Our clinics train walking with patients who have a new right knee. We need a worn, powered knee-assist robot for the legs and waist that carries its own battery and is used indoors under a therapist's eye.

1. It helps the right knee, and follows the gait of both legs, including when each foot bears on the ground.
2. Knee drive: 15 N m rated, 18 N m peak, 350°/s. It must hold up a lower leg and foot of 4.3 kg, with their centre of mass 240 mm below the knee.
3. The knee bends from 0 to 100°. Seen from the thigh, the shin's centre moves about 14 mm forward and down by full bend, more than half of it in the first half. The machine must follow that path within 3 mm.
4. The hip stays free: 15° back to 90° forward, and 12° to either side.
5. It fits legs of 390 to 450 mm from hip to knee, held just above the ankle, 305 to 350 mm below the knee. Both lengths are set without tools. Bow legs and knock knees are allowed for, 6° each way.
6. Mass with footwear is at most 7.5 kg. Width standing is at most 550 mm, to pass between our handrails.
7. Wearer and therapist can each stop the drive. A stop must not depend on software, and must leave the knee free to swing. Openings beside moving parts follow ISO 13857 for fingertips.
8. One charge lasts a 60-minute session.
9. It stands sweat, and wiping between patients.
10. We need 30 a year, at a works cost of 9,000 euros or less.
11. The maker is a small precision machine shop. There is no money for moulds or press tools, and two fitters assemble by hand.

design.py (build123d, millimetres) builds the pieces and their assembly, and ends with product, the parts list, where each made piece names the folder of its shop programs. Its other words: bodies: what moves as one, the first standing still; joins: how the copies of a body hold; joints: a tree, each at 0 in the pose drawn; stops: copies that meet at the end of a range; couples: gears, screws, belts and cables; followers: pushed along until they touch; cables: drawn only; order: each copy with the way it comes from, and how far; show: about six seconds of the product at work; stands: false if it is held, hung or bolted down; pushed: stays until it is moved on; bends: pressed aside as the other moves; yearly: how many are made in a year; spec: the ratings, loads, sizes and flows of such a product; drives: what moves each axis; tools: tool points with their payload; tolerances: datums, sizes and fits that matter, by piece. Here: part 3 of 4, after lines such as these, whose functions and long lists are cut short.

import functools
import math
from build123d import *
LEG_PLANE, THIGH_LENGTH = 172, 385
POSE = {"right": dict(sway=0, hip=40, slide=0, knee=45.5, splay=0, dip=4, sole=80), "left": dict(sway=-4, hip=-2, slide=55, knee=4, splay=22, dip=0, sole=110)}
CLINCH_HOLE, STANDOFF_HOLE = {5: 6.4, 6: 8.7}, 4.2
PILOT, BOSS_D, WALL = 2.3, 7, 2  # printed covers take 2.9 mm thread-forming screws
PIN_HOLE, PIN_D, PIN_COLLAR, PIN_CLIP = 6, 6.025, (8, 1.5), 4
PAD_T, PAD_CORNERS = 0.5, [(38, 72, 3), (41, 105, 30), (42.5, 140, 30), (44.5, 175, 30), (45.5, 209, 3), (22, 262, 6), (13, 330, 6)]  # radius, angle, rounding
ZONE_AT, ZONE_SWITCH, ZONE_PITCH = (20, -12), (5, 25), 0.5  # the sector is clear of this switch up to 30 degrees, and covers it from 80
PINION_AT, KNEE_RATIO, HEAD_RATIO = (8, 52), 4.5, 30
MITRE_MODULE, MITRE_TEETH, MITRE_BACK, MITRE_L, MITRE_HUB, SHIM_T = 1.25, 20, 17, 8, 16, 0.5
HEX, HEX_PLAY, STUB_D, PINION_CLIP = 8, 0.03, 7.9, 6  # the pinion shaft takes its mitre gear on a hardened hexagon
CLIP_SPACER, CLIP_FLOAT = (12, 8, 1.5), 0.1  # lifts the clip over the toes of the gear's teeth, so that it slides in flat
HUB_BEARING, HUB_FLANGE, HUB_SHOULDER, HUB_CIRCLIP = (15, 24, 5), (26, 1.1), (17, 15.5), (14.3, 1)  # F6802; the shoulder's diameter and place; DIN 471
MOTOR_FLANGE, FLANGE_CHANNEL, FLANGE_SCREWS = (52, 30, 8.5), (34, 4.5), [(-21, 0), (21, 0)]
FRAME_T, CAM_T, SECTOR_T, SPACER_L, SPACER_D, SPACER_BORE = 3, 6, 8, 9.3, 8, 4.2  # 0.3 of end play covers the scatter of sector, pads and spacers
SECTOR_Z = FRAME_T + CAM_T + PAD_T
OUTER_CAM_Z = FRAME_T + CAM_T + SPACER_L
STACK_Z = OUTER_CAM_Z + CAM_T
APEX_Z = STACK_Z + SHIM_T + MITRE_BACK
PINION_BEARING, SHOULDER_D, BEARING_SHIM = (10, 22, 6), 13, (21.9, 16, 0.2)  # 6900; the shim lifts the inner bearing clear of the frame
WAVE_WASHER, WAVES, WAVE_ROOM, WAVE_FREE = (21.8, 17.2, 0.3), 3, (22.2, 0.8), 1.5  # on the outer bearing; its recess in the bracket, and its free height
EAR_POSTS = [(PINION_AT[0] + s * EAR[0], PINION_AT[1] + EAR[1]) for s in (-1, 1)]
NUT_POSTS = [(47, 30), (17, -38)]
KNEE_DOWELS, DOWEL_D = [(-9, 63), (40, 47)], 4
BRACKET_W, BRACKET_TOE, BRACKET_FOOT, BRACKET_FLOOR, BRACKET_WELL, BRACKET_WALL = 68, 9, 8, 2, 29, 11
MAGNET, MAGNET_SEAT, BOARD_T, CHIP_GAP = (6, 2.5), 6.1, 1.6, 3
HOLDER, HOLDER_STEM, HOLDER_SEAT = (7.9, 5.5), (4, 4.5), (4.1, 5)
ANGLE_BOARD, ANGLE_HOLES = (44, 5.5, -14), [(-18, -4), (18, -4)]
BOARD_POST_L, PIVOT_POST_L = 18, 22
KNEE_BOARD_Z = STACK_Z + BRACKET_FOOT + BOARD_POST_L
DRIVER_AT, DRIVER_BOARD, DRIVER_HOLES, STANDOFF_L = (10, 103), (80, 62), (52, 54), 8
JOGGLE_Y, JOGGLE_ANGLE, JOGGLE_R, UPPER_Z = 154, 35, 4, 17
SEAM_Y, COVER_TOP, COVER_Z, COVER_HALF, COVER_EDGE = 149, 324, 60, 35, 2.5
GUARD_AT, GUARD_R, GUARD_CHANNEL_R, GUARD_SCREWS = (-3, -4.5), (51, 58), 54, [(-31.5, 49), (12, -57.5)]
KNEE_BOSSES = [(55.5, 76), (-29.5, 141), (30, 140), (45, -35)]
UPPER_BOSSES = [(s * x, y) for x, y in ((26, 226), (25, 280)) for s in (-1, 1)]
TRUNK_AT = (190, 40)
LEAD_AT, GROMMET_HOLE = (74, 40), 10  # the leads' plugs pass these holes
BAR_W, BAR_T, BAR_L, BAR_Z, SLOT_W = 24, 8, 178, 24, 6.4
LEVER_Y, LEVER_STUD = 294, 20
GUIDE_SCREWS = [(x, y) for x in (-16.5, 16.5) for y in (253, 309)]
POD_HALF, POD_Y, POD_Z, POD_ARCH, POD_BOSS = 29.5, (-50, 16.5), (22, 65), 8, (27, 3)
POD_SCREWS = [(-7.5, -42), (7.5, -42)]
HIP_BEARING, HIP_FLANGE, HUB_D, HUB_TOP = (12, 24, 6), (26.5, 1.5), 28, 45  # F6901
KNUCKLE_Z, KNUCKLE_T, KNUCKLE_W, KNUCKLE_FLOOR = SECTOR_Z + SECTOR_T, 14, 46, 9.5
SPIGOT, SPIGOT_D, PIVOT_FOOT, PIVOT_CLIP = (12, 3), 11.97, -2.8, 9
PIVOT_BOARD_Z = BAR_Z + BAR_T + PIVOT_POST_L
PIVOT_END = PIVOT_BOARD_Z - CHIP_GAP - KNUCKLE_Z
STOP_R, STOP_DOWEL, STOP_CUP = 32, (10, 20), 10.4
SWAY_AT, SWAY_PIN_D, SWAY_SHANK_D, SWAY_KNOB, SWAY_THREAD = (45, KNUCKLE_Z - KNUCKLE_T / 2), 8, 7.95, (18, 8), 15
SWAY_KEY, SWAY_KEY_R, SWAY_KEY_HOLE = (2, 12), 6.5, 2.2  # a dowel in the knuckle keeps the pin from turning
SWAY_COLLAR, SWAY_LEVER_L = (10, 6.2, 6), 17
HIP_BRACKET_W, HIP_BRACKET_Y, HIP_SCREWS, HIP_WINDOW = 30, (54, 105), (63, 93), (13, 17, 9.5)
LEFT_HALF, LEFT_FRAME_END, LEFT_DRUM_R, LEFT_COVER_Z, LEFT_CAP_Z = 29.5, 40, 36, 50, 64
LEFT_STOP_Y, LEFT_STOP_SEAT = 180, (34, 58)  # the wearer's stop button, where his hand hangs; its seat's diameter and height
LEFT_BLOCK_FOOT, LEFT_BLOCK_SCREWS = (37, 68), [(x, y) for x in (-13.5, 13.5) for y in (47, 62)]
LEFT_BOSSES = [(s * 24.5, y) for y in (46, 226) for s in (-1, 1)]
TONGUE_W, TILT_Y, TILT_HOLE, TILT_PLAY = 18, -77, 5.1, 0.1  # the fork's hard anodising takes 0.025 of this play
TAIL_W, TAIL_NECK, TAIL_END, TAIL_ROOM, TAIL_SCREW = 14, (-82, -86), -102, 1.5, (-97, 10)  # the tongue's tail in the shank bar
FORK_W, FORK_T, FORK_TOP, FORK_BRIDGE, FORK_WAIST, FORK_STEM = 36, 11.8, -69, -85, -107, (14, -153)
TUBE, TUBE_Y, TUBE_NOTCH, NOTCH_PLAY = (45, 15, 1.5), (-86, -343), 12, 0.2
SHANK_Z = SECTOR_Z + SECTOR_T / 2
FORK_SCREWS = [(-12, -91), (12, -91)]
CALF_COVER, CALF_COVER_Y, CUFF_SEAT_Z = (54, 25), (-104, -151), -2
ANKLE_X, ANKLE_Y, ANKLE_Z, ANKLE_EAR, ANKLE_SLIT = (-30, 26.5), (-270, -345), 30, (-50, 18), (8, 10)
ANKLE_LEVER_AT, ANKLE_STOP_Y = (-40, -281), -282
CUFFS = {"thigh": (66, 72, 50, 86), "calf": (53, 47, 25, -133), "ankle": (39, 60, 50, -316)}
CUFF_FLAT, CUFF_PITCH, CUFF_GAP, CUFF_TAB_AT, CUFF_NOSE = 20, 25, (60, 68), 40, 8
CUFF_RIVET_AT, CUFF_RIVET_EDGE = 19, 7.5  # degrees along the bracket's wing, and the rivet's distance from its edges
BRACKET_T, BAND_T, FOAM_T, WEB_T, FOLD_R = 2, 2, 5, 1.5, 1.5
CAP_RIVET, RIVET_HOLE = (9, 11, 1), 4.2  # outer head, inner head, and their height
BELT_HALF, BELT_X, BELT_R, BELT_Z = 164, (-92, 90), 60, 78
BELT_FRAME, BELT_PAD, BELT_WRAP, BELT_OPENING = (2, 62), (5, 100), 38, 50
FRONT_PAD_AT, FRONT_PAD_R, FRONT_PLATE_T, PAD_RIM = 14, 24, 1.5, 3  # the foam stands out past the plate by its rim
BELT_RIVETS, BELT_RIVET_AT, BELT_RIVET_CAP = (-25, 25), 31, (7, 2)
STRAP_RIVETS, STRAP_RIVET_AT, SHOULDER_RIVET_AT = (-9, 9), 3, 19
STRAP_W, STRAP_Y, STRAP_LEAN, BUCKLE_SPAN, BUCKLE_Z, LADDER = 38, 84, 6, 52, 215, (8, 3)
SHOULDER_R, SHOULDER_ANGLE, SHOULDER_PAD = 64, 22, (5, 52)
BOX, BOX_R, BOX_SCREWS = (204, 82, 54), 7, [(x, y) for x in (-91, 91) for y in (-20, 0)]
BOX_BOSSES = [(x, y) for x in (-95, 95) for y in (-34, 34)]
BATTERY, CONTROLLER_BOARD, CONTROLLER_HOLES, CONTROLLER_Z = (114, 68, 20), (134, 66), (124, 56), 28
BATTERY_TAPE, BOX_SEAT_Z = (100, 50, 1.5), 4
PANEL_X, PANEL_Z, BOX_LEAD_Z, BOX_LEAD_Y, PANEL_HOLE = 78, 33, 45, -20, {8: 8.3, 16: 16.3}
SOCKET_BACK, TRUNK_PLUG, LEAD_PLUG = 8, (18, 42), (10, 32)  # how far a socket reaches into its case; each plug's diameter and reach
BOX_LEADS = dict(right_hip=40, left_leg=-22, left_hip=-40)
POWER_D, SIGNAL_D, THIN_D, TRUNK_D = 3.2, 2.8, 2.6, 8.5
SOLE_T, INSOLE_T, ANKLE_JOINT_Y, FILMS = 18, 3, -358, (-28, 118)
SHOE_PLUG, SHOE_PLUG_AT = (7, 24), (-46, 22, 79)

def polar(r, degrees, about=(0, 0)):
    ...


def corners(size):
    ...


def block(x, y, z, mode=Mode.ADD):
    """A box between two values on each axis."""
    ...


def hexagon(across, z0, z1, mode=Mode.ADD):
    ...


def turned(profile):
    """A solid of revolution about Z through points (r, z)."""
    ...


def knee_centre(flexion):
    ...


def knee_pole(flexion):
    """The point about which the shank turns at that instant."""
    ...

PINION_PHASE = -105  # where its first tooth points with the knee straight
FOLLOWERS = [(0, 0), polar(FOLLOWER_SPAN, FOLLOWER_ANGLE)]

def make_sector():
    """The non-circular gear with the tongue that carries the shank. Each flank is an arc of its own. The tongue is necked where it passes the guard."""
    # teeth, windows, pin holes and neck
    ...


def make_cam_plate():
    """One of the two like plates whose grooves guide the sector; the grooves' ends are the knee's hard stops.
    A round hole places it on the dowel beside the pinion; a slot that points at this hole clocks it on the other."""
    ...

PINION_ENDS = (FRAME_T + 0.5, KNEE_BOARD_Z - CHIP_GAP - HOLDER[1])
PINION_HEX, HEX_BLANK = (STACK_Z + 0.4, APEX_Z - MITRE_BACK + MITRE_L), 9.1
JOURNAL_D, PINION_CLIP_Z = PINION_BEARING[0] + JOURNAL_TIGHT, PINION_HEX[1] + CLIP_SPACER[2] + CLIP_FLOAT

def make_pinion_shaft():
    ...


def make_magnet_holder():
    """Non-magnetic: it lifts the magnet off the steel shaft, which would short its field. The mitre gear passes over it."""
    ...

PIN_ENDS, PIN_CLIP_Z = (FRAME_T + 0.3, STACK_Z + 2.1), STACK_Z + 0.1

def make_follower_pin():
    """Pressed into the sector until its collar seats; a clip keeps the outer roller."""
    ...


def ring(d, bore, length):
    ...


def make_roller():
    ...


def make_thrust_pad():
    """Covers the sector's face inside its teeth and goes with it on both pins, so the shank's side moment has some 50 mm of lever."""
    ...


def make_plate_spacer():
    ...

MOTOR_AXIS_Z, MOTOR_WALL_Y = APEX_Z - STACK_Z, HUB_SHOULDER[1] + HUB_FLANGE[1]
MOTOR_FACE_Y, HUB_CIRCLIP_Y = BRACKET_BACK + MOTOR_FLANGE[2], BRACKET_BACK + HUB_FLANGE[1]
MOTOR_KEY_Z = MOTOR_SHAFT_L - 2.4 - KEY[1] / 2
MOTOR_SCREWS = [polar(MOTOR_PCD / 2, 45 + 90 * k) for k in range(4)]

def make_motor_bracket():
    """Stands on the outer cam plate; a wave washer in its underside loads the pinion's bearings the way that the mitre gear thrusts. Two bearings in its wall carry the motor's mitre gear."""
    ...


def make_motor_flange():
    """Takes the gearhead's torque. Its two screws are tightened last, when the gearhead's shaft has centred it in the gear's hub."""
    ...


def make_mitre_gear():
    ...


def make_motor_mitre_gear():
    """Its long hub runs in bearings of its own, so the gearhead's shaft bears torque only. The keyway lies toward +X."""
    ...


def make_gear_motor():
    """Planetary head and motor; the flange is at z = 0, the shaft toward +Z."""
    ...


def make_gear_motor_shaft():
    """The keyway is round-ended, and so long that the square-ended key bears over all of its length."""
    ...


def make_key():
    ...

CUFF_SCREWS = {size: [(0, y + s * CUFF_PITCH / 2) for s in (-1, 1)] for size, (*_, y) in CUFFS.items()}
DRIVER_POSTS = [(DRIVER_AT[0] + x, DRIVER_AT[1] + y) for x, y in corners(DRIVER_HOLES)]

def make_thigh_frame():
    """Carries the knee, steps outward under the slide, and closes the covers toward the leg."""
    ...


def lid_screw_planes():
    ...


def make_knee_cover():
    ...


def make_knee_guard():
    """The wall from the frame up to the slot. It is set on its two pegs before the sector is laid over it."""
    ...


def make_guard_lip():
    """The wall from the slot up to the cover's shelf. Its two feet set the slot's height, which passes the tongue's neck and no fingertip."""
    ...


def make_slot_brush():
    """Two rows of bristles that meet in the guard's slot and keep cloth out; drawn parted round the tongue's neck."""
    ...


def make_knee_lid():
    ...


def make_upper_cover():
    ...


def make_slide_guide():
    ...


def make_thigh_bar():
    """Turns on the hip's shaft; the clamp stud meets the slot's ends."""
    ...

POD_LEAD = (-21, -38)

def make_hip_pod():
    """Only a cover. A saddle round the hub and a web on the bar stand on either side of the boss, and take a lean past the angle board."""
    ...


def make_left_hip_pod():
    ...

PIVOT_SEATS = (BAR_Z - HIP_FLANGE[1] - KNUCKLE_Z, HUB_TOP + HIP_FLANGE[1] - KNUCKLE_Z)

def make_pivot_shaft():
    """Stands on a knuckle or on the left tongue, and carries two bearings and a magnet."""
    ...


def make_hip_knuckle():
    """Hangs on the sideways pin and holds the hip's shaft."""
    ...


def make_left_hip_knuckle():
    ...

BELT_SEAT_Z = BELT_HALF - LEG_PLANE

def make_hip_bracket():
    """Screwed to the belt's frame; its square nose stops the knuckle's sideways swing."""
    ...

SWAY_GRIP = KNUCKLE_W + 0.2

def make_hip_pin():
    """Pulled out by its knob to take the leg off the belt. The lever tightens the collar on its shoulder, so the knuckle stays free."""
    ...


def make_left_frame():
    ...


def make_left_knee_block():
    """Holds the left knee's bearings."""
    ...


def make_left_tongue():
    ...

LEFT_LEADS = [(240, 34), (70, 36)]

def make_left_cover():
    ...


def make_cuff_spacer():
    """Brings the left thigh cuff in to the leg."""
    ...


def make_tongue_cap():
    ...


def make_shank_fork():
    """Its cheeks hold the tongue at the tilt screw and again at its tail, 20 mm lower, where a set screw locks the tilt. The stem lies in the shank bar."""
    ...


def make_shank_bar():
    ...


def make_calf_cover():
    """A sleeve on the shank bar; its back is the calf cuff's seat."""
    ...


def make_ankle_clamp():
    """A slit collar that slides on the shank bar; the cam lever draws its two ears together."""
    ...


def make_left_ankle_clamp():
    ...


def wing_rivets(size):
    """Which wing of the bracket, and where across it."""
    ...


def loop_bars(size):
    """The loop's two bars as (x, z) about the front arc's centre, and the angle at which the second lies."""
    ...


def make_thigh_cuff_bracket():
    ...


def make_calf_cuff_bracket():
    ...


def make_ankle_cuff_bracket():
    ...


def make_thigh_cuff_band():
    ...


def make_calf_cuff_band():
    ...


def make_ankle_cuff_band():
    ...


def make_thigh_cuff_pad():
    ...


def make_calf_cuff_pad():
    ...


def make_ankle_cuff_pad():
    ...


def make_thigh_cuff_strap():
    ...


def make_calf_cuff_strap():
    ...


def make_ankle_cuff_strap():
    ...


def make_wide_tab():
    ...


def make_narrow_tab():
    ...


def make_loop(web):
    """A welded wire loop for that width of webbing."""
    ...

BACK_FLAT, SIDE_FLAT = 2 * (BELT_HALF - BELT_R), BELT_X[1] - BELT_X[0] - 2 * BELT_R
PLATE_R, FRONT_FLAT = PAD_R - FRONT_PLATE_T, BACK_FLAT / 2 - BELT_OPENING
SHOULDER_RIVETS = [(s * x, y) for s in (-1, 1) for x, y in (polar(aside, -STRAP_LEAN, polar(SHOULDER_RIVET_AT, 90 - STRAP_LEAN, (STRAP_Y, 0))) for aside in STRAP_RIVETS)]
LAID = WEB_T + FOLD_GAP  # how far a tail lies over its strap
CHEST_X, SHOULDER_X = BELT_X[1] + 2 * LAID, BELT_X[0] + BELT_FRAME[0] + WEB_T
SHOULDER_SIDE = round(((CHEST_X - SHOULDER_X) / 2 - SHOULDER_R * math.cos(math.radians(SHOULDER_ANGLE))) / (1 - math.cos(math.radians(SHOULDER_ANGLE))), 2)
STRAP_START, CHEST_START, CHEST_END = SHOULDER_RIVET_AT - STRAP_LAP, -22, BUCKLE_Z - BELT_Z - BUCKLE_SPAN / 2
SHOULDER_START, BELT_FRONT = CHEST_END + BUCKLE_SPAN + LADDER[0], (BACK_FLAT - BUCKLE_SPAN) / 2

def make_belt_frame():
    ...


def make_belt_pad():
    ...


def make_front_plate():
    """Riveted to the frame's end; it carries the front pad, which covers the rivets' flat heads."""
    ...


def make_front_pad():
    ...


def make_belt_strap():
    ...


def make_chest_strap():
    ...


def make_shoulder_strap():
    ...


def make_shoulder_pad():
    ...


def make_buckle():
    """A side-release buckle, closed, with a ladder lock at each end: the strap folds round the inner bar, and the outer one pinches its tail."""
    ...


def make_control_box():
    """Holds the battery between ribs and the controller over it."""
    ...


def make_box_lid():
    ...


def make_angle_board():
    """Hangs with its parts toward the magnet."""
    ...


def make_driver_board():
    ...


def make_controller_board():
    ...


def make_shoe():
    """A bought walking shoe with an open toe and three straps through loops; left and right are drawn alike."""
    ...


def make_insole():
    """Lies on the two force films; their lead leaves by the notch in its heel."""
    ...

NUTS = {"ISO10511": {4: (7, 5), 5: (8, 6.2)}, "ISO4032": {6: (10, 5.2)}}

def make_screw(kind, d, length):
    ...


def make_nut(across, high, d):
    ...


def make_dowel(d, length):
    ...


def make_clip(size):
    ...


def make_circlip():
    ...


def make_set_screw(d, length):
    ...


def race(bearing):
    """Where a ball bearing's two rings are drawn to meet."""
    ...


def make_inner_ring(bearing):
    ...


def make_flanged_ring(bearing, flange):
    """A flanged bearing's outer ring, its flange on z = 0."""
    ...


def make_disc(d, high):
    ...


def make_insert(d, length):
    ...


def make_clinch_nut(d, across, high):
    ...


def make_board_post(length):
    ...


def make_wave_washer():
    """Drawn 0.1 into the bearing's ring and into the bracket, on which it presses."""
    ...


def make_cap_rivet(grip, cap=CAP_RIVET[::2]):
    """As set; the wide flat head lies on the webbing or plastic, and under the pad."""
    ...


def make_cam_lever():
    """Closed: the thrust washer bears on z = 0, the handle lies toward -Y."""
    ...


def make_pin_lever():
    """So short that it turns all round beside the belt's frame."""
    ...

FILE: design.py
def make_grommet():
    """A split strain-relief bush in a 2 mm wall, whose outer face is z = 0; its bore is under the leads' size, and grips them."""
    r, bore = GROMMET_HOLE / 2, 1.2
    with BuildPart() as part:
        add(turned([(bore, -3.5), (r + 0.8, -3.5), (r + 0.8, -WALL), (r, -WALL), (r, 0), (r + 1.5, 0), (r + 1.5, 1.5), (2.2, 5), (bore, 5)]))
    return part.part


TRUNK_NOSE, LEAD_NOSE = (12, 4, 13), (8, 2.5, 8)  # the thread that a plug locks on: diameter, from, to


def make_trunk_socket():
    """Goes in from outside, its leads and their plugs first."""
    d, _, end = TRUNK_NOSE
    with BuildPart() as part:
        add(turned([(0, -SOCKET_BACK), (8, -SOCKET_BACK), (8, 0), (d / 2, 0), (d / 2, end), (0, end)]))
        hexagon(19, 0, 3.5)
    return part.part


def make_lead_socket():
    """Goes in from inside, so its lead and plug pass no hole."""
    d, _, end = LEAD_NOSE
    with BuildPart() as part:
        add(turned([(0, -SOCKET_BACK), (3.5, -SOCKET_BACK), (3.5, -5), (5.5, -5), (5.5, -WALL), (d / 2, -WALL), (d / 2, end), (0, end)]))
    return part.part


def make_plug(size, nose, lead_d):
    """Moulded on its lead, and drawn screwed home on a socket whose panel is z = 0."""
    (across, reach), (d, start, end) = size, nose
    r = across / 2
    with BuildPart() as part:
        add(turned([(d / 2, start), (r, start), (r, end + 2), (r - 1, end + 2), (r - 1, 0.75 * reach), (lead_d / 2 + 1, reach), (0, reach), (0, end + 0.5), (d / 2, end + 0.5)]))
    return part.part


def make_stop_button():
    with BuildPart() as part:
        add(turned([(0, -30), (7.5, -30), (7.5, -10), (8, -10), (8, 0), (10, 0), (10, 5), (7, 5), (7, 11), (14.5, 11), (14.5, 17), (10, 20), (0, 21)]))
    return part.part


def make_rocker():
    with BuildPart() as part:
        block((-9.5, 9.5), (-6.35, 6.35), (-11, 0))
        block((-10.5, 10.5), (-7.5, 7.5), (0, 2))
        block((-3.9, 3.9), (-2.4, 2.4), (-17, -11))
        add(Solid.extrude(Face(Wire.make_polygon([(-8.3, -5, 2), (8.3, -5, 2), (8.3, -5, 5), (-8.3, -5, 3)])), (0, 10, 0)))
    return part.part


def make_jack():
    with BuildPart() as part:
        add(turned([(0, -13), (3.25, -13), (3.25, -8), (4, -8), (4, 0), (5, 0), (5, 2), (2.8, 2), (2.8, -7), (0, -7)]))
    return part.part


def make_shoe_plug():
    """Plug and socket, mated, along Z about their middle."""
    r, half = SHOE_PLUG[0] / 2, SHOE_PLUG[1] / 2
    with BuildPart() as part:
        add(turned([(0, -half), (r - 1.3, -half), (r, 5 - half), (r, -0.4), (r - 0.6, 0), (r, 0.4), (r, half - 5), (r - 1.3, half), (0, half)]))
    return part.part


def make_battery_tape():
    with BuildPart() as part:
        Box(*BATTERY_TAPE, align=(Align.CENTER, Align.CENTER, Align.MIN))
    return part.part


def make_battery():
    with BuildPart() as part:
        Box(*BATTERY, align=(Align.CENTER, Align.CENTER, Align.MIN))
        fillet(part.edges().filter_by(Axis.Y), 6)
    return part.part


# ---------------------------------------------------------------- where each copy stands, and the order of assembly

AT, BODIES, JOINS, ORDER = {}, {"harness": []}, [], []
FLIP = Rot(180, 0, 0)
X, Y, Z = Vector(1, 0, 0), Vector(0, 1, 0), Vector(0, 0, 1)


def point(frame, *xyz):
    return [round(v, 3) for v in (frame * Pos(*xyz)).position]


def heading(frame, way):
    return [round(v, 6) for v in (frame * Pos(way)).position - frame.position]


def facing(origin, way, x_dir=None):
    return Plane(origin, x_dir=x_dir, z_dir=way).location

class Bench:
    """Places copies in one frame, on one body, and keeps the steps that put them together."""

    def __init__(self, body, frame, steps=None):
        self.body, self.frame, self.steps = body, frame, [] if steps is None else steps

    def copy(self, piece, place, body=None):
        AT.setdefault(piece, []).append(self.frame * place)
        name = f"{piece}-{len(AT[piece])}"
        BODIES.setdefault(body or self.body, []).append(name)
        return name

    def step(self, names, way, travel):
        """way: where it comes from, a list of straight moves from its place outward, or a word for what is made in place."""
        if isinstance(way, list):
            self.steps.append({"put": names, "path": [heading(self.frame, move) for move in way]})
        else:
            self.steps.append({"put": names, **({"in_place": way} if isinstance(way, str) else {"from": heading(self.frame, way), "travel": travel} if self.steps else {})})

    def put(self, piece, place=Location(), way=Z, travel=60, body=None, **joins):
        name = self.copy(piece, place, body)
        self.step([name], way, travel)
        JOINS.extend([name, other, how] for how, others in joins.items() for other in ([others] if isinstance(others, str) else others))
        return name

    def drive(self, piece, places, travel=35, **joins):
        """Screws, nuts and the like: each comes along its own axis."""
        return [self.put(piece, place, Vector(heading(place, Z)), travel, **joins) for place in places]

    def bearing(self, kind, place, way, shaft, housing):
        """Pressed on this bench's shaft; its outer ring stands in the housing's body."""
        outer, inner = self.copy(f"{kind} outer ring", place, housing), self.copy(f"{kind} inner ring", place)
        self.step([outer, inner], way, 60)
        JOINS.append([inner, shaft, "press"])

    def take(self, name, group, way, travel=None):
        ORDER.append({"group": name, "steps": group.steps})
        self.step([f"@{name}"], way, travel)


def above(points, z):
    return [Pos(x, y, z) for x, y in points]


def below(points, z):
    return [Pos(x, y, z) * FLIP for x, y in points]


FORWARD = {"right": 1, "left": -1}
NAMED = {side: {} for side in FORWARD}


def leg_frames(side, pelvis):
    f, pose = FORWARD[side], POSE[side]
    belt = pelvis * facing((0, -f * LEG_PLANE, 0), (0, -f, 0), (f, 0, 0))
    knuckle = belt * Pos(0, *SWAY_AT) * Rot(-pose["sway"], 0, 0) * Pos(0, -SWAY_AT[0], -SWAY_AT[1])
    bar = knuckle * Rot(0, 0, f * pose["hip"])
    thigh = bar * Pos(0, -THIGH_LENGTH - pose["slide"], 0)
    shank = thigh * Pos(*(knee_centre(pose["knee"]) if side == "right" else (0, 0))) * Rot(0, 0, -f * pose["knee"])
    ankle = shank * Pos(0, ANKLE_JOINT_Y, CUFF_SEAT_Z - BRACKET_T - CUFFS["ankle"][0])
    foot = Pos(ankle.position) * Rot(0, pose["dip"], pose["splay"]) * Pos(0, 0, -pose["sole"])
    return dict(belt=belt, knuckle=knuckle, bar=bar, thigh=thigh, shank=shank, foot=foot)


PELVIS = Pos(0, 0, -leg_frames("left", Location())["foot"].position.Z)  # the left sole stands on the floor
FRAMES = {side: leg_frames(side, PELVIS) for side in FORWARD}


def fit_cuff(bench, side, size, seat_z, screw):
    """Band and tab are riveted on the bench, the pad is sewn over the rivets, and the cuff is screwed on through its holes."""
    r, _, web, y = CUFFS[size]
    cuff, name = Bench(bench.body, bench.frame * Pos(0, y, seat_z - BRACKET_T) * Rot(0, 0, 90 - 90 * FORWARD[side])), f"{size.capitalize()} cuff"

    def on_band(way, angle, across, lift):
        return Pos(way * CUFF_FLAT / 2, across, -r) * Rot(0, way * angle, 0) * Pos(0, 0, r + lift)

    band = cuff.put(f"{name} band", Pos(0, 0, -BAND_T))
    cuff.put(f"{name} bracket", travel=20)
    cuff.drive("Cuff rivet", [on_band(way, CUFF_RIVET_AT, across, BRACKET_T) for way, across in wing_rivets(size)], 10)
    (first, second, _), wide = loop_bars(size), "Wide" if web > 30 else "Narrow"
    along = Vector(second[0] - first[0], 0, second[1] - first[1]).normalized()
    loop = cuff.put(f"{wide} loop", Pos(CUFF_FLAT / 2, 0, -r) * facing(((first[0] + second[0]) / 2, 0, (first[1] + second[1]) / 2), along.cross(Y), along), Y, 80)
    cuff.put(f"{wide} tab", on_band(1, CUFF_TAB_AT, 0, 0), "threaded", sew=band, linked=loop)
    cuff.drive("Tab rivet", [on_band(1, CUFF_TAB_AT, 0, WEB_T + LAID)], 10)
    cuff.put(f"{name} pad", Pos(0, 0, -BAND_T - FOAM_T), Y, 80, sew=band)
    cuff.put(f"{name} strap", Pos(0, 0, -2 * r - WEB_T), "threaded", sew=band)
    bench.take(f"{side} {size} cuff", cuff, -Z, 20)
    bench.drive(screw, below(CUFF_SCREWS[size], seat_z - BRACKET_T))


def fit_pivot(bench, holder, inner_body, shaft_frame, stop_y):
    """The stop dowel; the shaft, with one bearing on it; then the second bearing, the clip, the magnet, and the angle board over it."""
    dowel = bench.put("Stop dowel", Pos(0, stop_y, BAR_Z + BAR_T - STOP_DOWEL[1]), -Z, 25, press=holder)
    aside, home = Bench(inner_body, shaft_frame * Pos(0, 0, KNUCKLE_Z)), Bench(inner_body, shaft_frame * Pos(0, 0, KNUCKLE_Z), bench.steps)
    shaft = aside.put("Pivot shaft")
    aside.bearing("Pivot bearing", Pos(0, 0, PIVOT_SEATS[0]), Z, shaft, bench.body)
    home.take(f"{inner_body} shaft", aside, -Z, 40)
    home.bearing("Pivot bearing", Pos(0, 0, PIVOT_SEATS[1]) * FLIP, Z, shaft, bench.body)
    home.put("Pivot clip", Pos(0, 0, PIVOT_SEATS[1]), -X, 20, snap=shaft)
    home.put("Magnet", Pos(0, 0, PIVOT_END - MAGNET[1]), Z, 10, glue=shaft)
    bench.drive("Long board post", above(ANGLE_HOLES, BAR_Z + BAR_T))
    bench.put("Angle board", Pos(0, 0, PIVOT_BOARD_Z + BOARD_T) * Rot(0, 180, 0), Z, 20)
    bench.drive("Board screw", above(ANGLE_HOLES, PIVOT_BOARD_Z + BOARD_T))
    return dowel


def fit_pod(leg, side):
    """Goes on after the knuckle, once the angle chip has been given its zero."""
    f, frame = FORWARD[side], FRAMES[side]["bar"]
    pod, bar = Bench(f"{side} hip", frame), Bench(f"{side} hip", frame, leg.steps)
    shell = pod.put("Hip pod" if f > 0 else "Left hip pod")
    pod.drive("Grommet", below([(f * POD_LEAD[0], POD_LEAD[1])], POD_Z[0]), 12, snap=shell)
    bar.take(f"{side} pod", pod, Z, 50)
    bar.drive("Long tapping screw", below(POD_SCREWS, BAR_Z))


def fit_slide(thigh, side):
    """The guide, the bar with the hip's pivot, and the clamp."""
    frames, named = FRAMES[side], NAMED[side]
    thigh.put("Slide guide")
    thigh.drive("Guide screw", below(GUIDE_SCREWS, UPPER_Z))
    bar = Bench(f"{side} hip", frames["bar"])
    named["bar"] = bar.put("Thigh bar")
    named["hip stop"] = fit_pivot(bar, named["bar"], f"{side} knuckle", frames["knuckle"], -STOP_R)
    thigh.take(f"{side} bar", bar, Z, 60)
    named["thigh lever"] = thigh.put("Cam lever", Pos(0, LEVER_Y, BAR_Z + BAR_T))


def fit_shank(leg, side):
    f, frame, named = FORWARD[side], FRAMES[side]["shank"], NAMED[side]
    shank, ankle = Bench(f"{side} shank", frame), Bench(f"{side} ankle", frame)
    named["tube"] = shank.put("Shank bar")
    named["fork"] = shank.put("Shank fork", way=Y, travel=80)
    shank.drive("Fork screw", above(FORK_SCREWS, SHANK_Z + FORK_T / 2))
    shank.drive("Lock nut M4", below(FORK_SCREWS, SHANK_Z - TUBE[1] / 2))
    shank.put("Calf cover", way=-Y, travel=250)
    fit_cuff(shank, side, "calf", CUFF_SEAT_Z, "Calf cuff screw")
    named["clamp"] = ankle.put("Ankle clamp" if f > 0 else "Left ankle clamp")
    ankle.drive("Insert M5", below(CUFF_SCREWS["ankle"], CUFF_SEAT_Z), press=named["clamp"])
    ankle.drive("Insert M4", below([(0, ANKLE_STOP_Y)], CUFF_SEAT_Z), press=named["clamp"])
    lever_at = (f * ANKLE_LEVER_AT[0], ANKLE_LEVER_AT[1])
    ankle.drive("Nut M6", below([lever_at], CUFF_SEAT_Z + NUTS["ISO4032"][6][1]))
    ankle.put("Cam lever", Pos(*lever_at, ANKLE_EAR[1]))
    shank.take(f"{side} ankle clamp", ankle, -Y, 90)
    ankle = Bench(f"{side} ankle", frame, shank.steps)
    named["ankle stop"], = ankle.drive("Ankle stop screw", below([(0, ANKLE_STOP_Y)], CUFF_SEAT_Z))
    fit_cuff(ankle, side, "ankle", CUFF_SEAT_Z, "Short screw M5")
    hung = Bench(f"{side} shank", frame, leg.steps)
    hung.put("Tongue cap", body=f"{side} tongue", travel=10, glue=named["tongue"])
    hung.take(f"{side} shank", shank, -Y, 40)
    hung.drive("Tilt screw", [facing((f * FORK_W / 2, TILT_Y, SHANK_Z), f * X)], 50)
    hung.drive("Lock nut M5", [facing((-f * FORK_W / 2, TILT_Y, SHANK_Z), -f * X, Y)], 15)
    named["tilt lock"], = hung.drive("Tilt set screw", [facing((-TAIL_W / 2 - TAIL_SCREW[1], TAIL_SCREW[0], SHANK_Z), -X)], 20)


def build_sector():
    sector = Bench("right tongue", FRAMES["right"]["shank"])
    NAMED["right"]["tongue"] = plate = sector.put("Sector")
    pins = [sector.put("Follower pin", Pos(*at), Z, 30, press=plate) for at in FOLLOWERS]
    sector.put("Thrust pad", Pos(0, 0, KNUCKLE_Z), Z, 12)
    sector.put("Thrust pad", Pos(0, 0, SECTOR_Z - PAD_T), -Z, 12)
    for at, pin, body in zip(FOLLOWERS, pins, ("knee rollers", None)):
        sector.put("Roller", Pos(*at, OUTER_CAM_Z + 0.1), Z, 10, body)
        sector.put("Roller clip", Pos(*at, PIN_CLIP_Z), -X, 10, snap=pin)
        sector.put("Roller", Pos(*at, FRAME_T + 0.1), -Z, 10, body)
    return sector


def build_motor(spin):
    """The bracket with the mitre gear in its bearings, and the gear motor on its flange."""
    motor = Bench("right thigh", FRAMES["right"]["thigh"] * Pos(*PINION_AT, STACK_Z))
    motor.put("Motor bracket")
    face = motor.frame * facing((0, MOTOR_FACE_Y, MOTOR_AXIS_Z), -Y, X)
    turn = Rot(0, 0, 180 / MITRE_TEETH - spin)
    aside, home = Bench("motor shaft", face * turn * Pos(0, 0, MOTOR_FACE_Y)), Bench("motor shaft", face * turn * Pos(0, 0, MOTOR_FACE_Y), motor.steps)
    gear = aside.put("Motor mitre gear")
    aside.bearing("Hub bearing", Pos(0, 0, -HUB_SHOULDER[1]) * FLIP, -Z, gear, motor.body)
    home.take("motor gear", aside, Z, 45)
    home.bearing("Hub bearing", Pos(0, 0, -HUB_CIRCLIP_Y), -Z, gear, motor.body)
    home.put("Hub circlip", Pos(0, 0, -HUB_CIRCLIP_Y) * FLIP, -Z, 10, snap=gear)
    unit, fitted = Bench("right thigh", face), Bench("right thigh", face, motor.steps)
    shaft = unit.copy("Gear motor shaft", turn, "motor shaft")
    unit.step([unit.copy("Gear motor", Location()), shaft], Z, 0)
    unit.put("Motor flange", travel=30)
    unit.drive("Motor screw", above(MOTOR_SCREWS, MOTOR_FLANGE[2] - FLANGE_CHANNEL[1]), 12)
    unit.put("Key", turn * Pos(0, 0, MOTOR_KEY_Z), Vector(heading(turn, X)), 3, "motor shaft", press=shaft)
    fitted.take("gear motor", unit, -Z, 30)
    JOINS.append([shaft, gear, "glue"])  # retaining compound keeps the key from fretting as the torque reverses
    fitted.drive("Flange screw", below(FLANGE_SCREWS, 0), 20)
    return motor


def build_right_leg():
    frames, knee = FRAMES["right"], POSE["right"]["knee"]
    sector, leg = build_sector(), Bench("right thigh", frames["thigh"])
    frame = leg.put("Thigh frame")
    leg.drive("Clinch nut M5", above(CUFF_SCREWS["thigh"], FRAME_T), press=frame)
    for place in above(DRIVER_POSTS, 0):
        leg.put("Standoff", place, -Z, 15, press=frame)
    leg.drive("Clinch nut M6", below([(0, LEVER_Y)], UPPER_Z), press=frame)
    leg.drive("Knee dowel", above(KNEE_DOWELS, 0.1), press=frame)
    leg.put("Cam plate", Pos(0, 0, FRAME_T))
    leg.put("Bearing shim", Pos(*PINION_AT, FRAME_T), Z, 10)
    spin = PINION_PHASE + KNEE_RATIO * knee
    aside = Bench("pinion", frames["thigh"] * Pos(*PINION_AT) * Rot(0, 0, spin))
    pinion, shaft = Bench("pinion", aside.frame, leg.steps), aside.put("Pinion shaft")
    for z, way in ((FRAME_T + BEARING_SHIM[2], -Z), (OUTER_CAM_Z, Z)):  # both are pressed by their inner rings on the bench, with the shaft's other end on the anvil
        aside.bearing("Pinion bearing", Pos(0, 0, z), way, shaft, leg.body)
    Bench("pinion", frames["thigh"], sector.steps).take("pinion", aside, (Vector(PINION_AT) - Vector(knee_pole(knee))).normalized(), 20)
    guard = leg.put("Knee guard", travel=15)
    leg.take("sector in mesh", sector, Z, 60)
    leg.drive("Plate spacer", above(EAR_POSTS + NUT_POSTS, FRAME_T + CAM_T), 15)
    leg.put("Cam plate", Pos(0, 0, OUTER_CAM_Z))
    leg.drive("Stack screw", below(NUT_POSTS, 0))
    leg.drive("Lock nut M4", above(NUT_POSTS, STACK_Z), 15)
    leg.drive("Zone switch", above([ZONE_AT], OUTER_CAM_Z + 0.2), 15)
    leg.drive("Zone switch nut", above([ZONE_AT], STACK_Z), 30)
    leg.put("Wave washer", Pos(*PINION_AT, STACK_Z) * Rot(0, 0, 90), Z, 30)  # a trough toward the bracket's slot, so that every crest is seated
    pinion.put("Shim", Pos(0, 0, STACK_Z), Z, 30)
    pinion.put("Mitre gear", Pos(0, 0, APEX_Z), Z, 30)
    pinion.put("Clip spacer", Pos(0, 0, PINION_HEX[1]), Z, 15)
    pinion.put("Shaft clip", Pos(0, 0, PINION_CLIP_Z), -X, 20, snap=shaft)
    holder = pinion.put("Magnet holder", Pos(0, 0, PINION_ENDS[1]), Z, 10, glue=shaft)
    pinion.put("Magnet", Pos(0, 0, PINION_ENDS[1] + HOLDER[1] - MAGNET[1]), Z, 10, glue=holder)
    leg.put("Driver board", Pos(*DRIVER_AT, STANDOFF_L))
    leg.drive("Board screw", above(DRIVER_POSTS, STANDOFF_L + BOARD_T))
    leg.take("motor", build_motor(spin), [WAVE_FREE * Z, 30 * Y])  # in over the wave washer, then down on it
    leg.drive("Stack screw", below(EAR_POSTS, 0))
    posts = [(PINION_AT[0] + x, PINION_AT[1] + y) for x, y in ANGLE_HOLES]
    leg.drive("Board post", above(posts, STACK_Z + BRACKET_FOOT))
    leg.put("Angle board", Pos(*PINION_AT, KNEE_BOARD_Z + BOARD_T) * Rot(0, 180, 0), Z, 20)
    leg.drive("Board screw", above(posts, KNEE_BOARD_Z + BOARD_T))
    fit_slide(leg, "right")

    lip = leg.put("Guard lip")
    leg.drive("Guard screw", below(GUARD_SCREWS, 0))
    leg.put("Slot brush", way=Vector(polar(1, 270 - knee)), travel=120, glue=[guard, lip])
    upper, cover = (Bench("right thigh", frames["thigh"]) for _ in range(2))
    upper.put("Upper thigh cover")
    upper.drive("Trunk socket", [facing((-COVER_HALF, *TRUNK_AT), -X, Y)], 15)
    upper.drive("Trunk socket nut", [facing((4 - COVER_HALF, *TRUNK_AT), X, Y)], 10)
    leg.take("upper cover", upper, Z, 70)
    leg.drive("Tapping screw", below(UPPER_BOSSES, UPPER_Z))
    leg.drive("Trunk plug", [facing((-COVER_HALF, *TRUNK_AT), -X)], 15)
    shell = cover.put("Knee cover")
    cover.put("Knee lid", travel=20)
    cover.drive("Rim screw", [plane.location for plane in lid_screw_planes()], 15)
    cover.drive("Grommet", [facing((-COVER_HALF, *LEAD_AT), -X)], 12, snap=shell)
    leg.take("knee cover", cover, Z, 70)
    leg.drive("Tapping screw", below(KNEE_BOSSES, 0))
    fit_cuff(leg, "right", "thigh", 0, "Short screw M5")
    return leg


def build_left_leg():
    frames, named = FRAMES["left"], NAMED["left"]
    leg, cover = Bench("left thigh", frames["thigh"]), Bench("left thigh", frames["thigh"])
    frame = leg.put("Left thigh frame")
    leg.drive("Clinch nut M5", above(CUFF_SCREWS["thigh"], UPPER_Z + FRAME_T), press=frame)
    leg.drive("Clinch nut M6", below([(0, LEVER_Y)], UPPER_Z), press=frame)
    holder = leg.put("Left knee block")
    leg.drive("Guide screw", below(LEFT_BLOCK_SCREWS, UPPER_Z))
    named["knee stop"] = fit_pivot(leg, holder, "left tongue", frames["shank"], STOP_R)
    tongue = Bench("left tongue", frames["shank"], leg.steps)
    named["tongue"] = tongue.put("Left tongue", way=-Z, travel=20)
    tongue.drive("Knee pivot screw", below([(0, 0)], SECTOR_Z))
    fit_slide(leg, "left")
    shell = cover.put("Left thigh cover")
    cover.drive("Stop button", above([(0, LEFT_STOP_Y)], LEFT_STOP_SEAT[1]))
    cover.drive("Button nut", below([(0, LEFT_STOP_Y)], LEFT_STOP_SEAT[1] - WALL))
    cover.drive("Grommet", [facing((LEFT_HALF, *at), X) for at in LEFT_LEADS], 12, snap=shell)
    leg.take("left cover", cover, Z, 50)
    leg.drive("Tapping screw", below(LEFT_BOSSES, UPPER_Z))
    leg.put("Cuff spacer", way=-Z, travel=20)
    fit_cuff(leg, "left", "thigh", 0, "Long cuff screw")
    return leg


BACK = PELVIS * facing((BELT_X[0], 0, BELT_Z), -X, -Y)


def fit_front_plate(worn, s):
    plate = worn.put("Front plate", facing((BELT_X[1] - BELT_FRAME[0] - FRONT_PLATE_T, s * (BACK_FLAT - FRONT_FLAT + PAD_RIM) / 2, 0), X, -s * Y), -Z, 110)
    out = Vector(math.sin(math.radians(BELT_RIVET_AT)), s * math.cos(math.radians(BELT_RIVET_AT)), 0)
    worn.drive("Belt rivet", [facing(Vector(BELT_X[1] - BELT_R, s * BACK_FLAT / 2, z) + out * BELT_R, out) for z in BELT_RIVETS], 15)
    return plate


def fit_straps(worn):
    """Belt and shoulder straps are riveted to the frame; each chest strap loops round the belt's webbing and is sewn to it."""
    on_bar = WEB_T + FOLD_R
    worn.put("Buckle", facing((BELT_X[1] + on_bar, 0, 0), X, Y), X, 30)
    for s in (-1, 1):
        lean = Pos(0, s * STRAP_Y, 0) * Rot(-s * STRAP_LEAN, 0, 0)
        belt = worn.put("Belt strap", facing((BELT_X[1], s * (BUCKLE_SPAN + BELT_FRONT) / 2, 0), X, -s * Y), "threaded")
        worn.drive("Strap rivet", [facing((BELT_X[1] - BELT_R - STRAP_RIVET_AT, s * (BELT_HALF - BELT_FRAME[0]), z), -s * Y) for z in STRAP_RIVETS], 10)
        worn.put("Buckle", lean * facing((CHEST_X + on_bar, 0, CHEST_END + BUCKLE_SPAN / 2), X, Z), X, 30)
        worn.put("Chest strap", lean * facing((CHEST_X, 0, (CHEST_START + CHEST_END) / 2), X, Z), "threaded", sew=belt)
        over = worn.put("Shoulder strap", lean * facing((SHOULDER_X, 0, (STRAP_START + SHOULDER_START) / 2), -X, Z), "threaded")
        crown = SHOULDER_START + (SHOULDER_SIDE - SHOULDER_R) * math.sin(math.radians(SHOULDER_ANGLE)) + SHOULDER_R
        worn.put("Shoulder pad", lean * Pos((CHEST_X + SHOULDER_X) / 2, 0, crown - SHOULDER_PAD[0]), -Z, 20, sew=over)


def build_harness():
    belt = Bench("harness", BACK)
    frame = belt.put("Belt frame", Pos(0, 0, -BELT_FRAME[0]))
    belt.drive("Clinch nut M5", below(BOX_SCREWS, -BELT_FRAME[0]), 10, press=frame)
    for side in FORWARD:
        hip = Bench("harness", FRAMES[side]["belt"], belt.steps)
        hip.drive("Clinch nut M5", below([(0, HIP_SCREWS[0])], BELT_SEAT_Z - BELT_FRAME[0]), press=frame)
        NAMED[side]["bracket"] = hip.put("Hip bracket", travel=20)
        hip.drive("Bracket screw", above([(0, HIP_SCREWS[0])], KNUCKLE_Z - HIP_WINDOW[2]))
        hip.drive("Bracket back screw", below([(0, HIP_SCREWS[1])], BELT_SEAT_Z - BELT_FRAME[0]))

    worn = Bench("harness", PELVIS * Pos(0, 0, BELT_Z), belt.steps)
    plates = {s: fit_front_plate(worn, s) for s in (-1, 1)}
    fit_straps(worn)
    belt.drive("Strap rivet", above(SHOULDER_RIVETS, 0), 10)

    w, h, deep = BOX[0] / 2, BOX[1] / 2, BOX[2]
    box = belt.put("Control box", travel=20)
    belt.drive("Short screw M5", above(BOX_SCREWS, BOX_SEAT_Z), 60)
    for piece, nut, place in (("Stop button", "Button nut", facing((PANEL_X, h, PANEL_Z), Y, Z)), ("Trunk socket", "Trunk socket nut", facing((PANEL_X, -h, PANEL_Z), -Y, Z)), ("Charging socket", "Socket nut", facing((-w, 0, PANEL_Z), -X))):
        belt.drive(nut, [place * Pos(0, 0, -WALL) * FLIP], 8)
        belt.drive(piece, [place])
    belt.drive("Power switch", [facing((-PANEL_X, h, PANEL_Z), Y, Z)], 25, snap=box)
    tape = belt.put("Battery tape", Pos(0, 0, WALL), glue=box)
    belt.put("Battery", Pos(0, 0, WALL + BATTERY_TAPE[2]), glue=tape)  # the tape's two halves, drawn as one, peel apart
    belt.put("Controller board", Pos(0, 0, CONTROLLER_Z))
    belt.drive("Tapping screw", above(corners(CONTROLLER_HOLES), CONTROLLER_Z + BOARD_T))
    sockets = [facing((x, -h, BOX_LEAD_Z), -Y) for x in BOX_LEADS.values()]
    for place in sockets:
        belt.put("Lead socket", place, Y, 15)
    belt.drive("Socket nut", sockets, 12)
    belt.put("Box lid", Pos(0, 0, deep), travel=10)
    belt.drive("Tapping screw", above(BOX_BOSSES, deep + WALL + 0.5))
    belt.drive("Lead plug", sockets, 15)
    belt.drive("Trunk plug", [facing((PANEL_X, -h, PANEL_Z), -Y)], 15)

    belt.put("Belt pad", Pos(0, 0, -BELT_FRAME[0] - BELT_PAD[0]), -Y, 110, glue=frame)
    for s, plate in plates.items():
        worn.put("Front pad", facing((BELT_X[1] - BELT_FRAME[0] - FRONT_PLATE_T - BELT_PAD[0], s * (BACK_FLAT - FRONT_FLAT) / 2, 0), X, -s * Y), -X, 20, glue=plate)
    return belt


def build():
    belt, legs = build_harness(), {"right": build_right_leg(), "left": build_left_leg()}
    for side, leg in legs.items():
        f, frames = FORWARD[side], FRAMES[side]
        fit_shank(leg, side)
        knuckle = Bench(f"{side} knuckle", frames["knuckle"], leg.steps)
        NAMED[side]["knuckle"] = knuckle.put("Hip knuckle" if f > 0 else "Left hip knuckle", way=-Z, travel=20)
        knuckle.drive("Hip pivot screw", below([(0, 0)], KNUCKLE_Z - KNUCKLE_T))
        pin = facing((-f * SWAY_GRIP / 2, *SWAY_AT), f * X, f * Z * -1)
        knuckle.put("Pin key", pin * Pos(0, -SWAY_KEY_R, 0.5 - SWAY_KEY[1] / 2), -f * X, 15, press=NAMED[side]["knuckle"])
        fit_pod(leg, side)
        Bench("harness", frames["belt"], belt.steps).take(f"{side} leg", leg, -Y, 30)
        hip = Bench(knuckle.body, knuckle.frame, belt.steps)
        hip.put("Hip pin", pin, -f * X, 70)
        hip.drive("Pin collar", [pin * Pos(0, 0, SWAY_GRIP)], 20)
        hip.drive("Pin lever", [pin * Pos(0, 0, SWAY_GRIP + SWAY_COLLAR[2])], 12)
    for side in legs:  # a shoe is tied to its link by the sensor lead alone, and goes with the wearer's ankle
        foot = Bench(f"{side} ankle", FRAMES[side]["foot"])
        shoe = foot.put("Shoe")
        films = [foot.put("Force film", Pos(x, 0, SOLE_T), Z, 5, glue=shoe) for x in FILMS]
        foot.put("Insole", Pos(0, 0, SOLE_T + 0.4), "opened", glue=films)  # films and insole go in through the opened shoe's collar
        tied, (x, y, z) = Bench(foot.body, foot.frame, belt.steps), SHOE_PLUG_AT
        tied.take(f"{side} shoe", foot, -Z, 30)
        tied.put("Shoe plug", facing((x, -FORWARD[side] * y, z), Y), -X, 20)
    ORDER.extend(belt.steps)


build()

SCREWS = {
    "Stack screw": ("ISO10642", 4, 30), "Hip pivot screw": ("ISO10642", 6, 20), "Knee pivot screw": ("ISO10642", 6, 16),
    "Flange screw": ("ISO4762", 4, 16), "Tilt screw": ("ISO4762", 5, 45), "Bracket screw": ("ISO4762", 5, 20),
    "Motor screw": ("ISO7380", 3, 8), "Board screw": ("ISO7380", 3, 6), "Guide screw": ("ISO7380", 4, 12), "Fork screw": ("ISO7380", 4, 20), "Ankle stop screw": ("ISO7380", 4, 10),
    "Short screw M5": ("ISO7380", 5, 8), "Calf cuff screw": ("ISO7380", 5, 20), "Long cuff screw": ("ISO7380", 5, 25), "Bracket back screw": ("ISO7380", 5, 12),
    "Rim screw": ("TAPPING", 2.2, 9.5), "Tapping screw": ("TAPPING", 2.9, 9.5), "Long tapping screw": ("TAPPING", 2.9, 16), "Guard screw": ("TAPPING", 2.9, 19)}
BELT_GRIP = BELT_R - math.sqrt(PLATE_R**2 - (CAP_RIVET[1] / 2) ** 2)  # the flat head bears by its rim in the plate's curve
CAP_RIVETS = {"Cuff rivet": BRACKET_T + BAND_T, "Tab rivet": BAND_T + WEB_T + LAID, "Strap rivet": BELT_FRAME[0] + WEB_T}


def copies(piece, shape):
    return [place * shape for place in AT[piece]]


if __name__ == "__main__":
    assembly = Compound(children=[
        *copies("Belt frame", make_belt_frame()),  # Belt frame
        *copies("Clinch nut M5", make_clinch_nut(5, 8.7, 2)),  # Clinch nut M5
        *copies("Hip bracket", make_hip_bracket()),  # Hip bracket
        *copies("Bracket screw", make_screw(*SCREWS["Bracket screw"])),  # Bracket screw
        *copies("Bracket back screw", make_screw(*SCREWS["Bracket back screw"])),  # Bracket back screw
        *copies("Control box", make_control_box()),  # Control box
        *copies("Short screw M5", make_screw(*SCREWS["Short screw M5"])),  # Short screw M5
        *copies("Button nut", make_nut(19, 3, 16)),  # Button nut
        *copies("Stop button", make_stop_button()),  # Stop button
        *copies("Trunk socket nut", make_nut(19, 3, 16)),  # Trunk socket nut
        *copies("Trunk socket", make_trunk_socket()),  # Trunk socket
        *copies("Trunk plug", make_plug(TRUNK_PLUG, TRUNK_NOSE, TRUNK_D)),  # Trunk plug
        *copies("Lead socket", make_lead_socket()),  # Lead socket
        *copies("Lead plug", make_plug(LEAD_PLUG, LEAD_NOSE, SIGNAL_D)),  # Lead plug
        *copies("Socket nut", make_nut(11, 2, 8)),  # Socket nut
        *copies("Charging socket", make_jack()),  # Charging socket
        *copies("Power switch", make_rocker()),  # Power switch
        *copies("Grommet", make_grommet()),  # Grommet
        *copies("Battery tape", make_battery_tape()),  # Battery tape
        *copies("Battery", make_battery()),  # Battery
        *copies("Controller board", make_controller_board()),  # Controller board
        *copies("Tapping screw", make_screw(*SCREWS["Tapping screw"])),  # Tapping screw
        *copies("Box lid", make_box_lid()),  # Box lid
        *copies("Belt pad", make_belt_pad()),  # Belt pad
        *copies("Buckle", make_buckle()),  # Buckle
        *copies("Front plate", make_front_plate()),  # Front plate
        *copies("Front pad", make_front_pad()),  # Front pad
        *copies("Chest strap", make_chest_strap()),  # Chest strap

        *copies("Shoulder strap", make_shoulder_strap()),  # Shoulder strap
        *copies("Shoulder pad", make_shoulder_pad()),  # Shoulder pad
        *copies("Belt strap", make_belt_strap()),  # Belt strap
        *copies("Belt rivet", make_cap_rivet(BELT_GRIP, BELT_RIVET_CAP)),  # Belt rivet
        *copies("Strap rivet", make_cap_rivet(CAP_RIVETS["Strap rivet"])),  # Strap rivet
        *copies("Cuff rivet", make_cap_rivet(CAP_RIVETS["Cuff rivet"])),  # Cuff rivet
        *copies("Tab rivet", make_cap_rivet(CAP_RIVETS["Tab rivet"])),  # Tab rivet
        *copies("Sector", make_sector()),  # Sector
        *copies("Thrust pad", make_thrust_pad()),  # Thrust pad
        *copies("Roller", make_roller()),  # Roller
        *copies("Follower pin", make_follower_pin()),  # Follower pin
        *copies("Roller clip", make_clip(PIN_CLIP)),  # Roller clip
        *copies("Thigh frame", make_thigh_frame()),  # Thigh frame
        *copies("Standoff", ring(STANDOFF_HOLE, 3, STANDOFF_L)),  # Standoff
        *copies("Clinch nut M6", make_clinch_nut(6, 11, 4)),  # Clinch nut M6
        *copies("Bearing shim", ring(*BEARING_SHIM)),  # Bearing shim
        *copies("Knee dowel", make_dowel(DOWEL_D, 24)),  # Knee dowel
        *copies("Cam plate", make_cam_plate()),  # Cam plate
        *copies("Pinion bearing outer ring", ring(PINION_BEARING[1], race(PINION_BEARING) + 0.1, PINION_BEARING[2])),  # Pinion bearing outer ring
        *copies("Pinion bearing inner ring", make_inner_ring(PINION_BEARING)),  # Pinion bearing inner ring
        *copies("Pinion shaft", make_pinion_shaft()),  # Pinion shaft
        *copies("Plate spacer", make_plate_spacer()),  # Plate spacer
        *copies("Stack screw", make_screw(*SCREWS["Stack screw"])),  # Stack screw
        *copies("Lock nut M4", make_nut(*NUTS["ISO10511"][4], 4)),  # Lock nut M4
        *copies("Zone switch", make_disc(*ZONE_SWITCH)),  # Zone switch
        *copies("Zone switch nut", make_nut(8, 2.7, ZONE_SWITCH[0])),  # Zone switch nut
        *copies("Shim", ring(SHOULDER_D, PINION_BEARING[0] + 0.05, SHIM_T)),  # Shim
        *copies("Key", make_key()),  # Key
        *copies("Mitre gear", make_mitre_gear()),  # Mitre gear
        *copies("Clip spacer", ring(*CLIP_SPACER)),  # Clip spacer
        *copies("Wave washer", make_wave_washer()),  # Wave washer
        *copies("Shaft clip", make_clip(PINION_CLIP)),  # Shaft clip
        *copies("Magnet holder", make_magnet_holder()),  # Magnet holder
        *copies("Magnet", make_disc(*MAGNET)),  # Magnet
        *copies("Driver board", make_driver_board()),  # Driver board
        *copies("Board screw", make_screw(*SCREWS["Board screw"])),  # Board screw
        *copies("Motor bracket", make_motor_bracket()),  # Motor bracket
        *copies("Motor mitre gear", make_motor_mitre_gear()),  # Motor mitre gear
        *copies("Hub bearing outer ring", make_flanged_ring(HUB_BEARING, HUB_FLANGE)),  # Hub bearing outer ring
        *copies("Hub bearing inner ring", make_inner_ring(HUB_BEARING)),  # Hub bearing inner ring
        *copies("Hub circlip", make_circlip()),  # Hub circlip
        *copies("Motor flange", make_motor_flange()),  # Motor flange
        *copies("Flange screw", make_screw(*SCREWS["Flange screw"])),  # Flange screw
        *copies("Gear motor", make_gear_motor()),  # Gear motor
        *copies("Gear motor shaft", make_gear_motor_shaft()),  # Gear motor shaft
        *copies("Motor screw", make_screw(*SCREWS["Motor screw"])),  # Motor screw
        *copies("Board post", make_board_post(BOARD_POST_L)),  # Board post
        *copies("Long board post", make_board_post(PIVOT_POST_L)),  # Long board post
        *copies("Angle board", make_angle_board()),  # Angle board
        *copies("Slide guide", make_slide_guide()),  # Slide guide
        *copies("Guide screw", make_screw(*SCREWS["Guide screw"])),  # Guide screw
        *copies("Thigh bar", make_thigh_bar()),  # Thigh bar
        *copies("Pivot bearing outer ring", make_flanged_ring(HIP_BEARING, HIP_FLANGE)),  # Pivot bearing outer ring
        *copies("Pivot bearing inner ring", make_inner_ring(HIP_BEARING)),  # Pivot bearing inner ring
        *copies("Pivot clip", make_clip(PIVOT_CLIP)),  # Pivot clip
        *copies("Stop dowel", make_dowel(*STOP_DOWEL)),  # Stop dowel
        *copies("Pivot shaft", make_pivot_shaft()),  # Pivot shaft
        *copies("Hip pod", make_hip_pod()),  # Hip pod
        *copies("Long tapping screw", make_screw(*SCREWS["Long tapping screw"])),  # Long tapping screw
        *copies("Cam lever", make_cam_lever()),  # Cam lever
        *copies("Knee guard", make_knee_guard()),  # Knee guard
        *copies("Guard lip", make_guard_lip()),  # Guard lip
        *copies("Guard screw", make_screw(*SCREWS["Guard screw"])),  # Guard screw
        *copies("Slot brush", make_slot_brush()),  # Slot brush
        *copies("Knee cover", make_knee_cover()),  # Knee cover
        *copies("Knee lid", make_knee_lid()),  # Knee lid
        *copies("Rim screw", make_screw(*SCREWS["Rim screw"])),  # Rim screw
        *copies("Upper thigh cover", make_upper_cover()),  # Upper thigh cover
        *copies("Thigh cuff bracket", make_thigh_cuff_bracket()),  # Thigh cuff bracket
        *copies("Thigh cuff band", make_thigh_cuff_band()),  # Thigh cuff band
        *copies("Thigh cuff pad", make_thigh_cuff_pad()),  # Thigh cuff pad
        *copies("Wide tab", make_wide_tab()),  # Wide tab
        *copies("Wide loop", make_loop(CUFFS["thigh"][2])),  # Wide loop
        *copies("Thigh cuff strap", make_thigh_cuff_strap()),  # Thigh cuff strap
        *copies("Left thigh frame", make_left_frame()),  # Left thigh frame
        *copies("Left knee block", make_left_knee_block()),  # Left knee block
        *copies("Left tongue", make_left_tongue()),  # Left tongue
        *copies("Knee pivot screw", make_screw(*SCREWS["Knee pivot screw"])),  # Knee pivot screw
        *copies("Left hip pod", make_left_hip_pod()),  # Left hip pod
        *copies("Left thigh cover", make_left_cover()),  # Left thigh cover
        *copies("Cuff spacer", make_cuff_spacer()),  # Cuff spacer
        *copies("Long cuff screw", make_screw(*SCREWS["Long cuff screw"])),  # Long cuff screw
        *copies("Shank bar", make_shank_bar()),  # Shank bar
        *copies("Shank fork", make_shank_fork()),  # Shank fork
        *copies("Fork screw", make_screw(*SCREWS["Fork screw"])),  # Fork screw
        *copies("Calf cover", make_calf_cover()),  # Calf cover
        *copies("Calf cuff bracket", make_calf_cuff_bracket()),  # Calf cuff bracket
        *copies("Calf cuff screw", make_screw(*SCREWS["Calf cuff screw"])),  # Calf cuff screw
        *copies("Calf cuff band", make_calf_cuff_band()),  # Calf cuff band
        *copies("Calf cuff pad", make_calf_cuff_pad()),  # Calf cuff pad
        *copies("Narrow tab", make_narrow_tab()),  # Narrow tab
        *copies("Narrow loop", make_loop(CUFFS["calf"][2])),  # Narrow loop
        *copies("Calf cuff strap", make_calf_cuff_strap()),  # Calf cuff strap
        *copies("Ankle clamp", make_ankle_clamp()),  # Ankle clamp
        *copies("Insert M5", make_insert(5, 7)),  # Insert M5
        *copies("Insert M4", make_insert(4, 6)),  # Insert M4
        *copies("Nut M6", make_nut(*NUTS["ISO4032"][6], 6)),  # Nut M6
        *copies("Ankle stop screw", make_screw(*SCREWS["Ankle stop screw"])),  # Ankle stop screw
        *copies("Ankle cuff bracket", make_ankle_cuff_bracket()),  # Ankle cuff bracket
        *copies("Ankle cuff band", make_ankle_cuff_band()),  # Ankle cuff band
        *copies("Ankle cuff pad", make_ankle_cuff_pad()),  # Ankle cuff pad
        *copies("Ankle cuff strap", make_ankle_cuff_strap()),  # Ankle cuff strap
        *copies("Tongue cap", make_tongue_cap()),  # Tongue cap
        *copies("Tilt set screw", make_set_screw(5, TAIL_SCREW[1])),  # Tilt set screw
        *copies("Tilt screw", make_screw(*SCREWS["Tilt screw"])),  # Tilt screw
        *copies("Lock nut M5", make_nut(*NUTS["ISO10511"][5], 5)),  # Lock nut M5
        *copies("Hip knuckle", make_hip_knuckle()),  # Hip knuckle
        *copies("Hip pivot screw", make_screw(*SCREWS["Hip pivot screw"])),  # Hip pivot screw
        *copies("Pin key", make_dowel(*SWAY_KEY)),  # Pin key
        *copies("Hip pin", make_hip_pin()),  # Hip pin
        *copies("Pin collar", ring(*SWAY_COLLAR)),  # Pin collar
        *copies("Pin lever", make_pin_lever()),  # Pin lever
        *copies("Left ankle clamp", make_left_ankle_clamp()),  # Left ankle clamp
        *copies("Left hip knuckle", make_left_hip_knuckle()),  # Left hip knuckle
        *copies("Shoe", make_shoe()),  # Shoe
        *copies("Force film", make_disc(18, 0.4)),  # Force film
        *copies("Insole", make_insole()),  # Insole
        *copies("Shoe plug", make_shoe_plug()),  # Shoe plug
    ])


# ---------------------------------------------------------------- the product

def made(material, finish, *names, **words):
    return {name: {"folder": name.lower().replace(" ", "_"), "material": material, "finish": finish, **words} for name in names}


def bought(what, finish, *names, **words):
    return {name: {"bought": what, **({"finish": finish} if finish else {}), **words} for name in names}


def thread(male, d, pitch, start, end):
    return {"male": male, "d": d, "pitch": pitch, "from": list(start), "to": list(end)}


def nose_thread(male, nose):
    d, start, end = nose
    return thread(male, d, 1, (0, 0, start), (0, 0, end))


def cuffs(layer):
    return [f"{size.capitalize()} cuff {layer}" for size in CUFFS]


CREAM, ALUMINIUM, BLACK = "#e3ddc8 paint", "aluminium", "#1b1b1d paint"
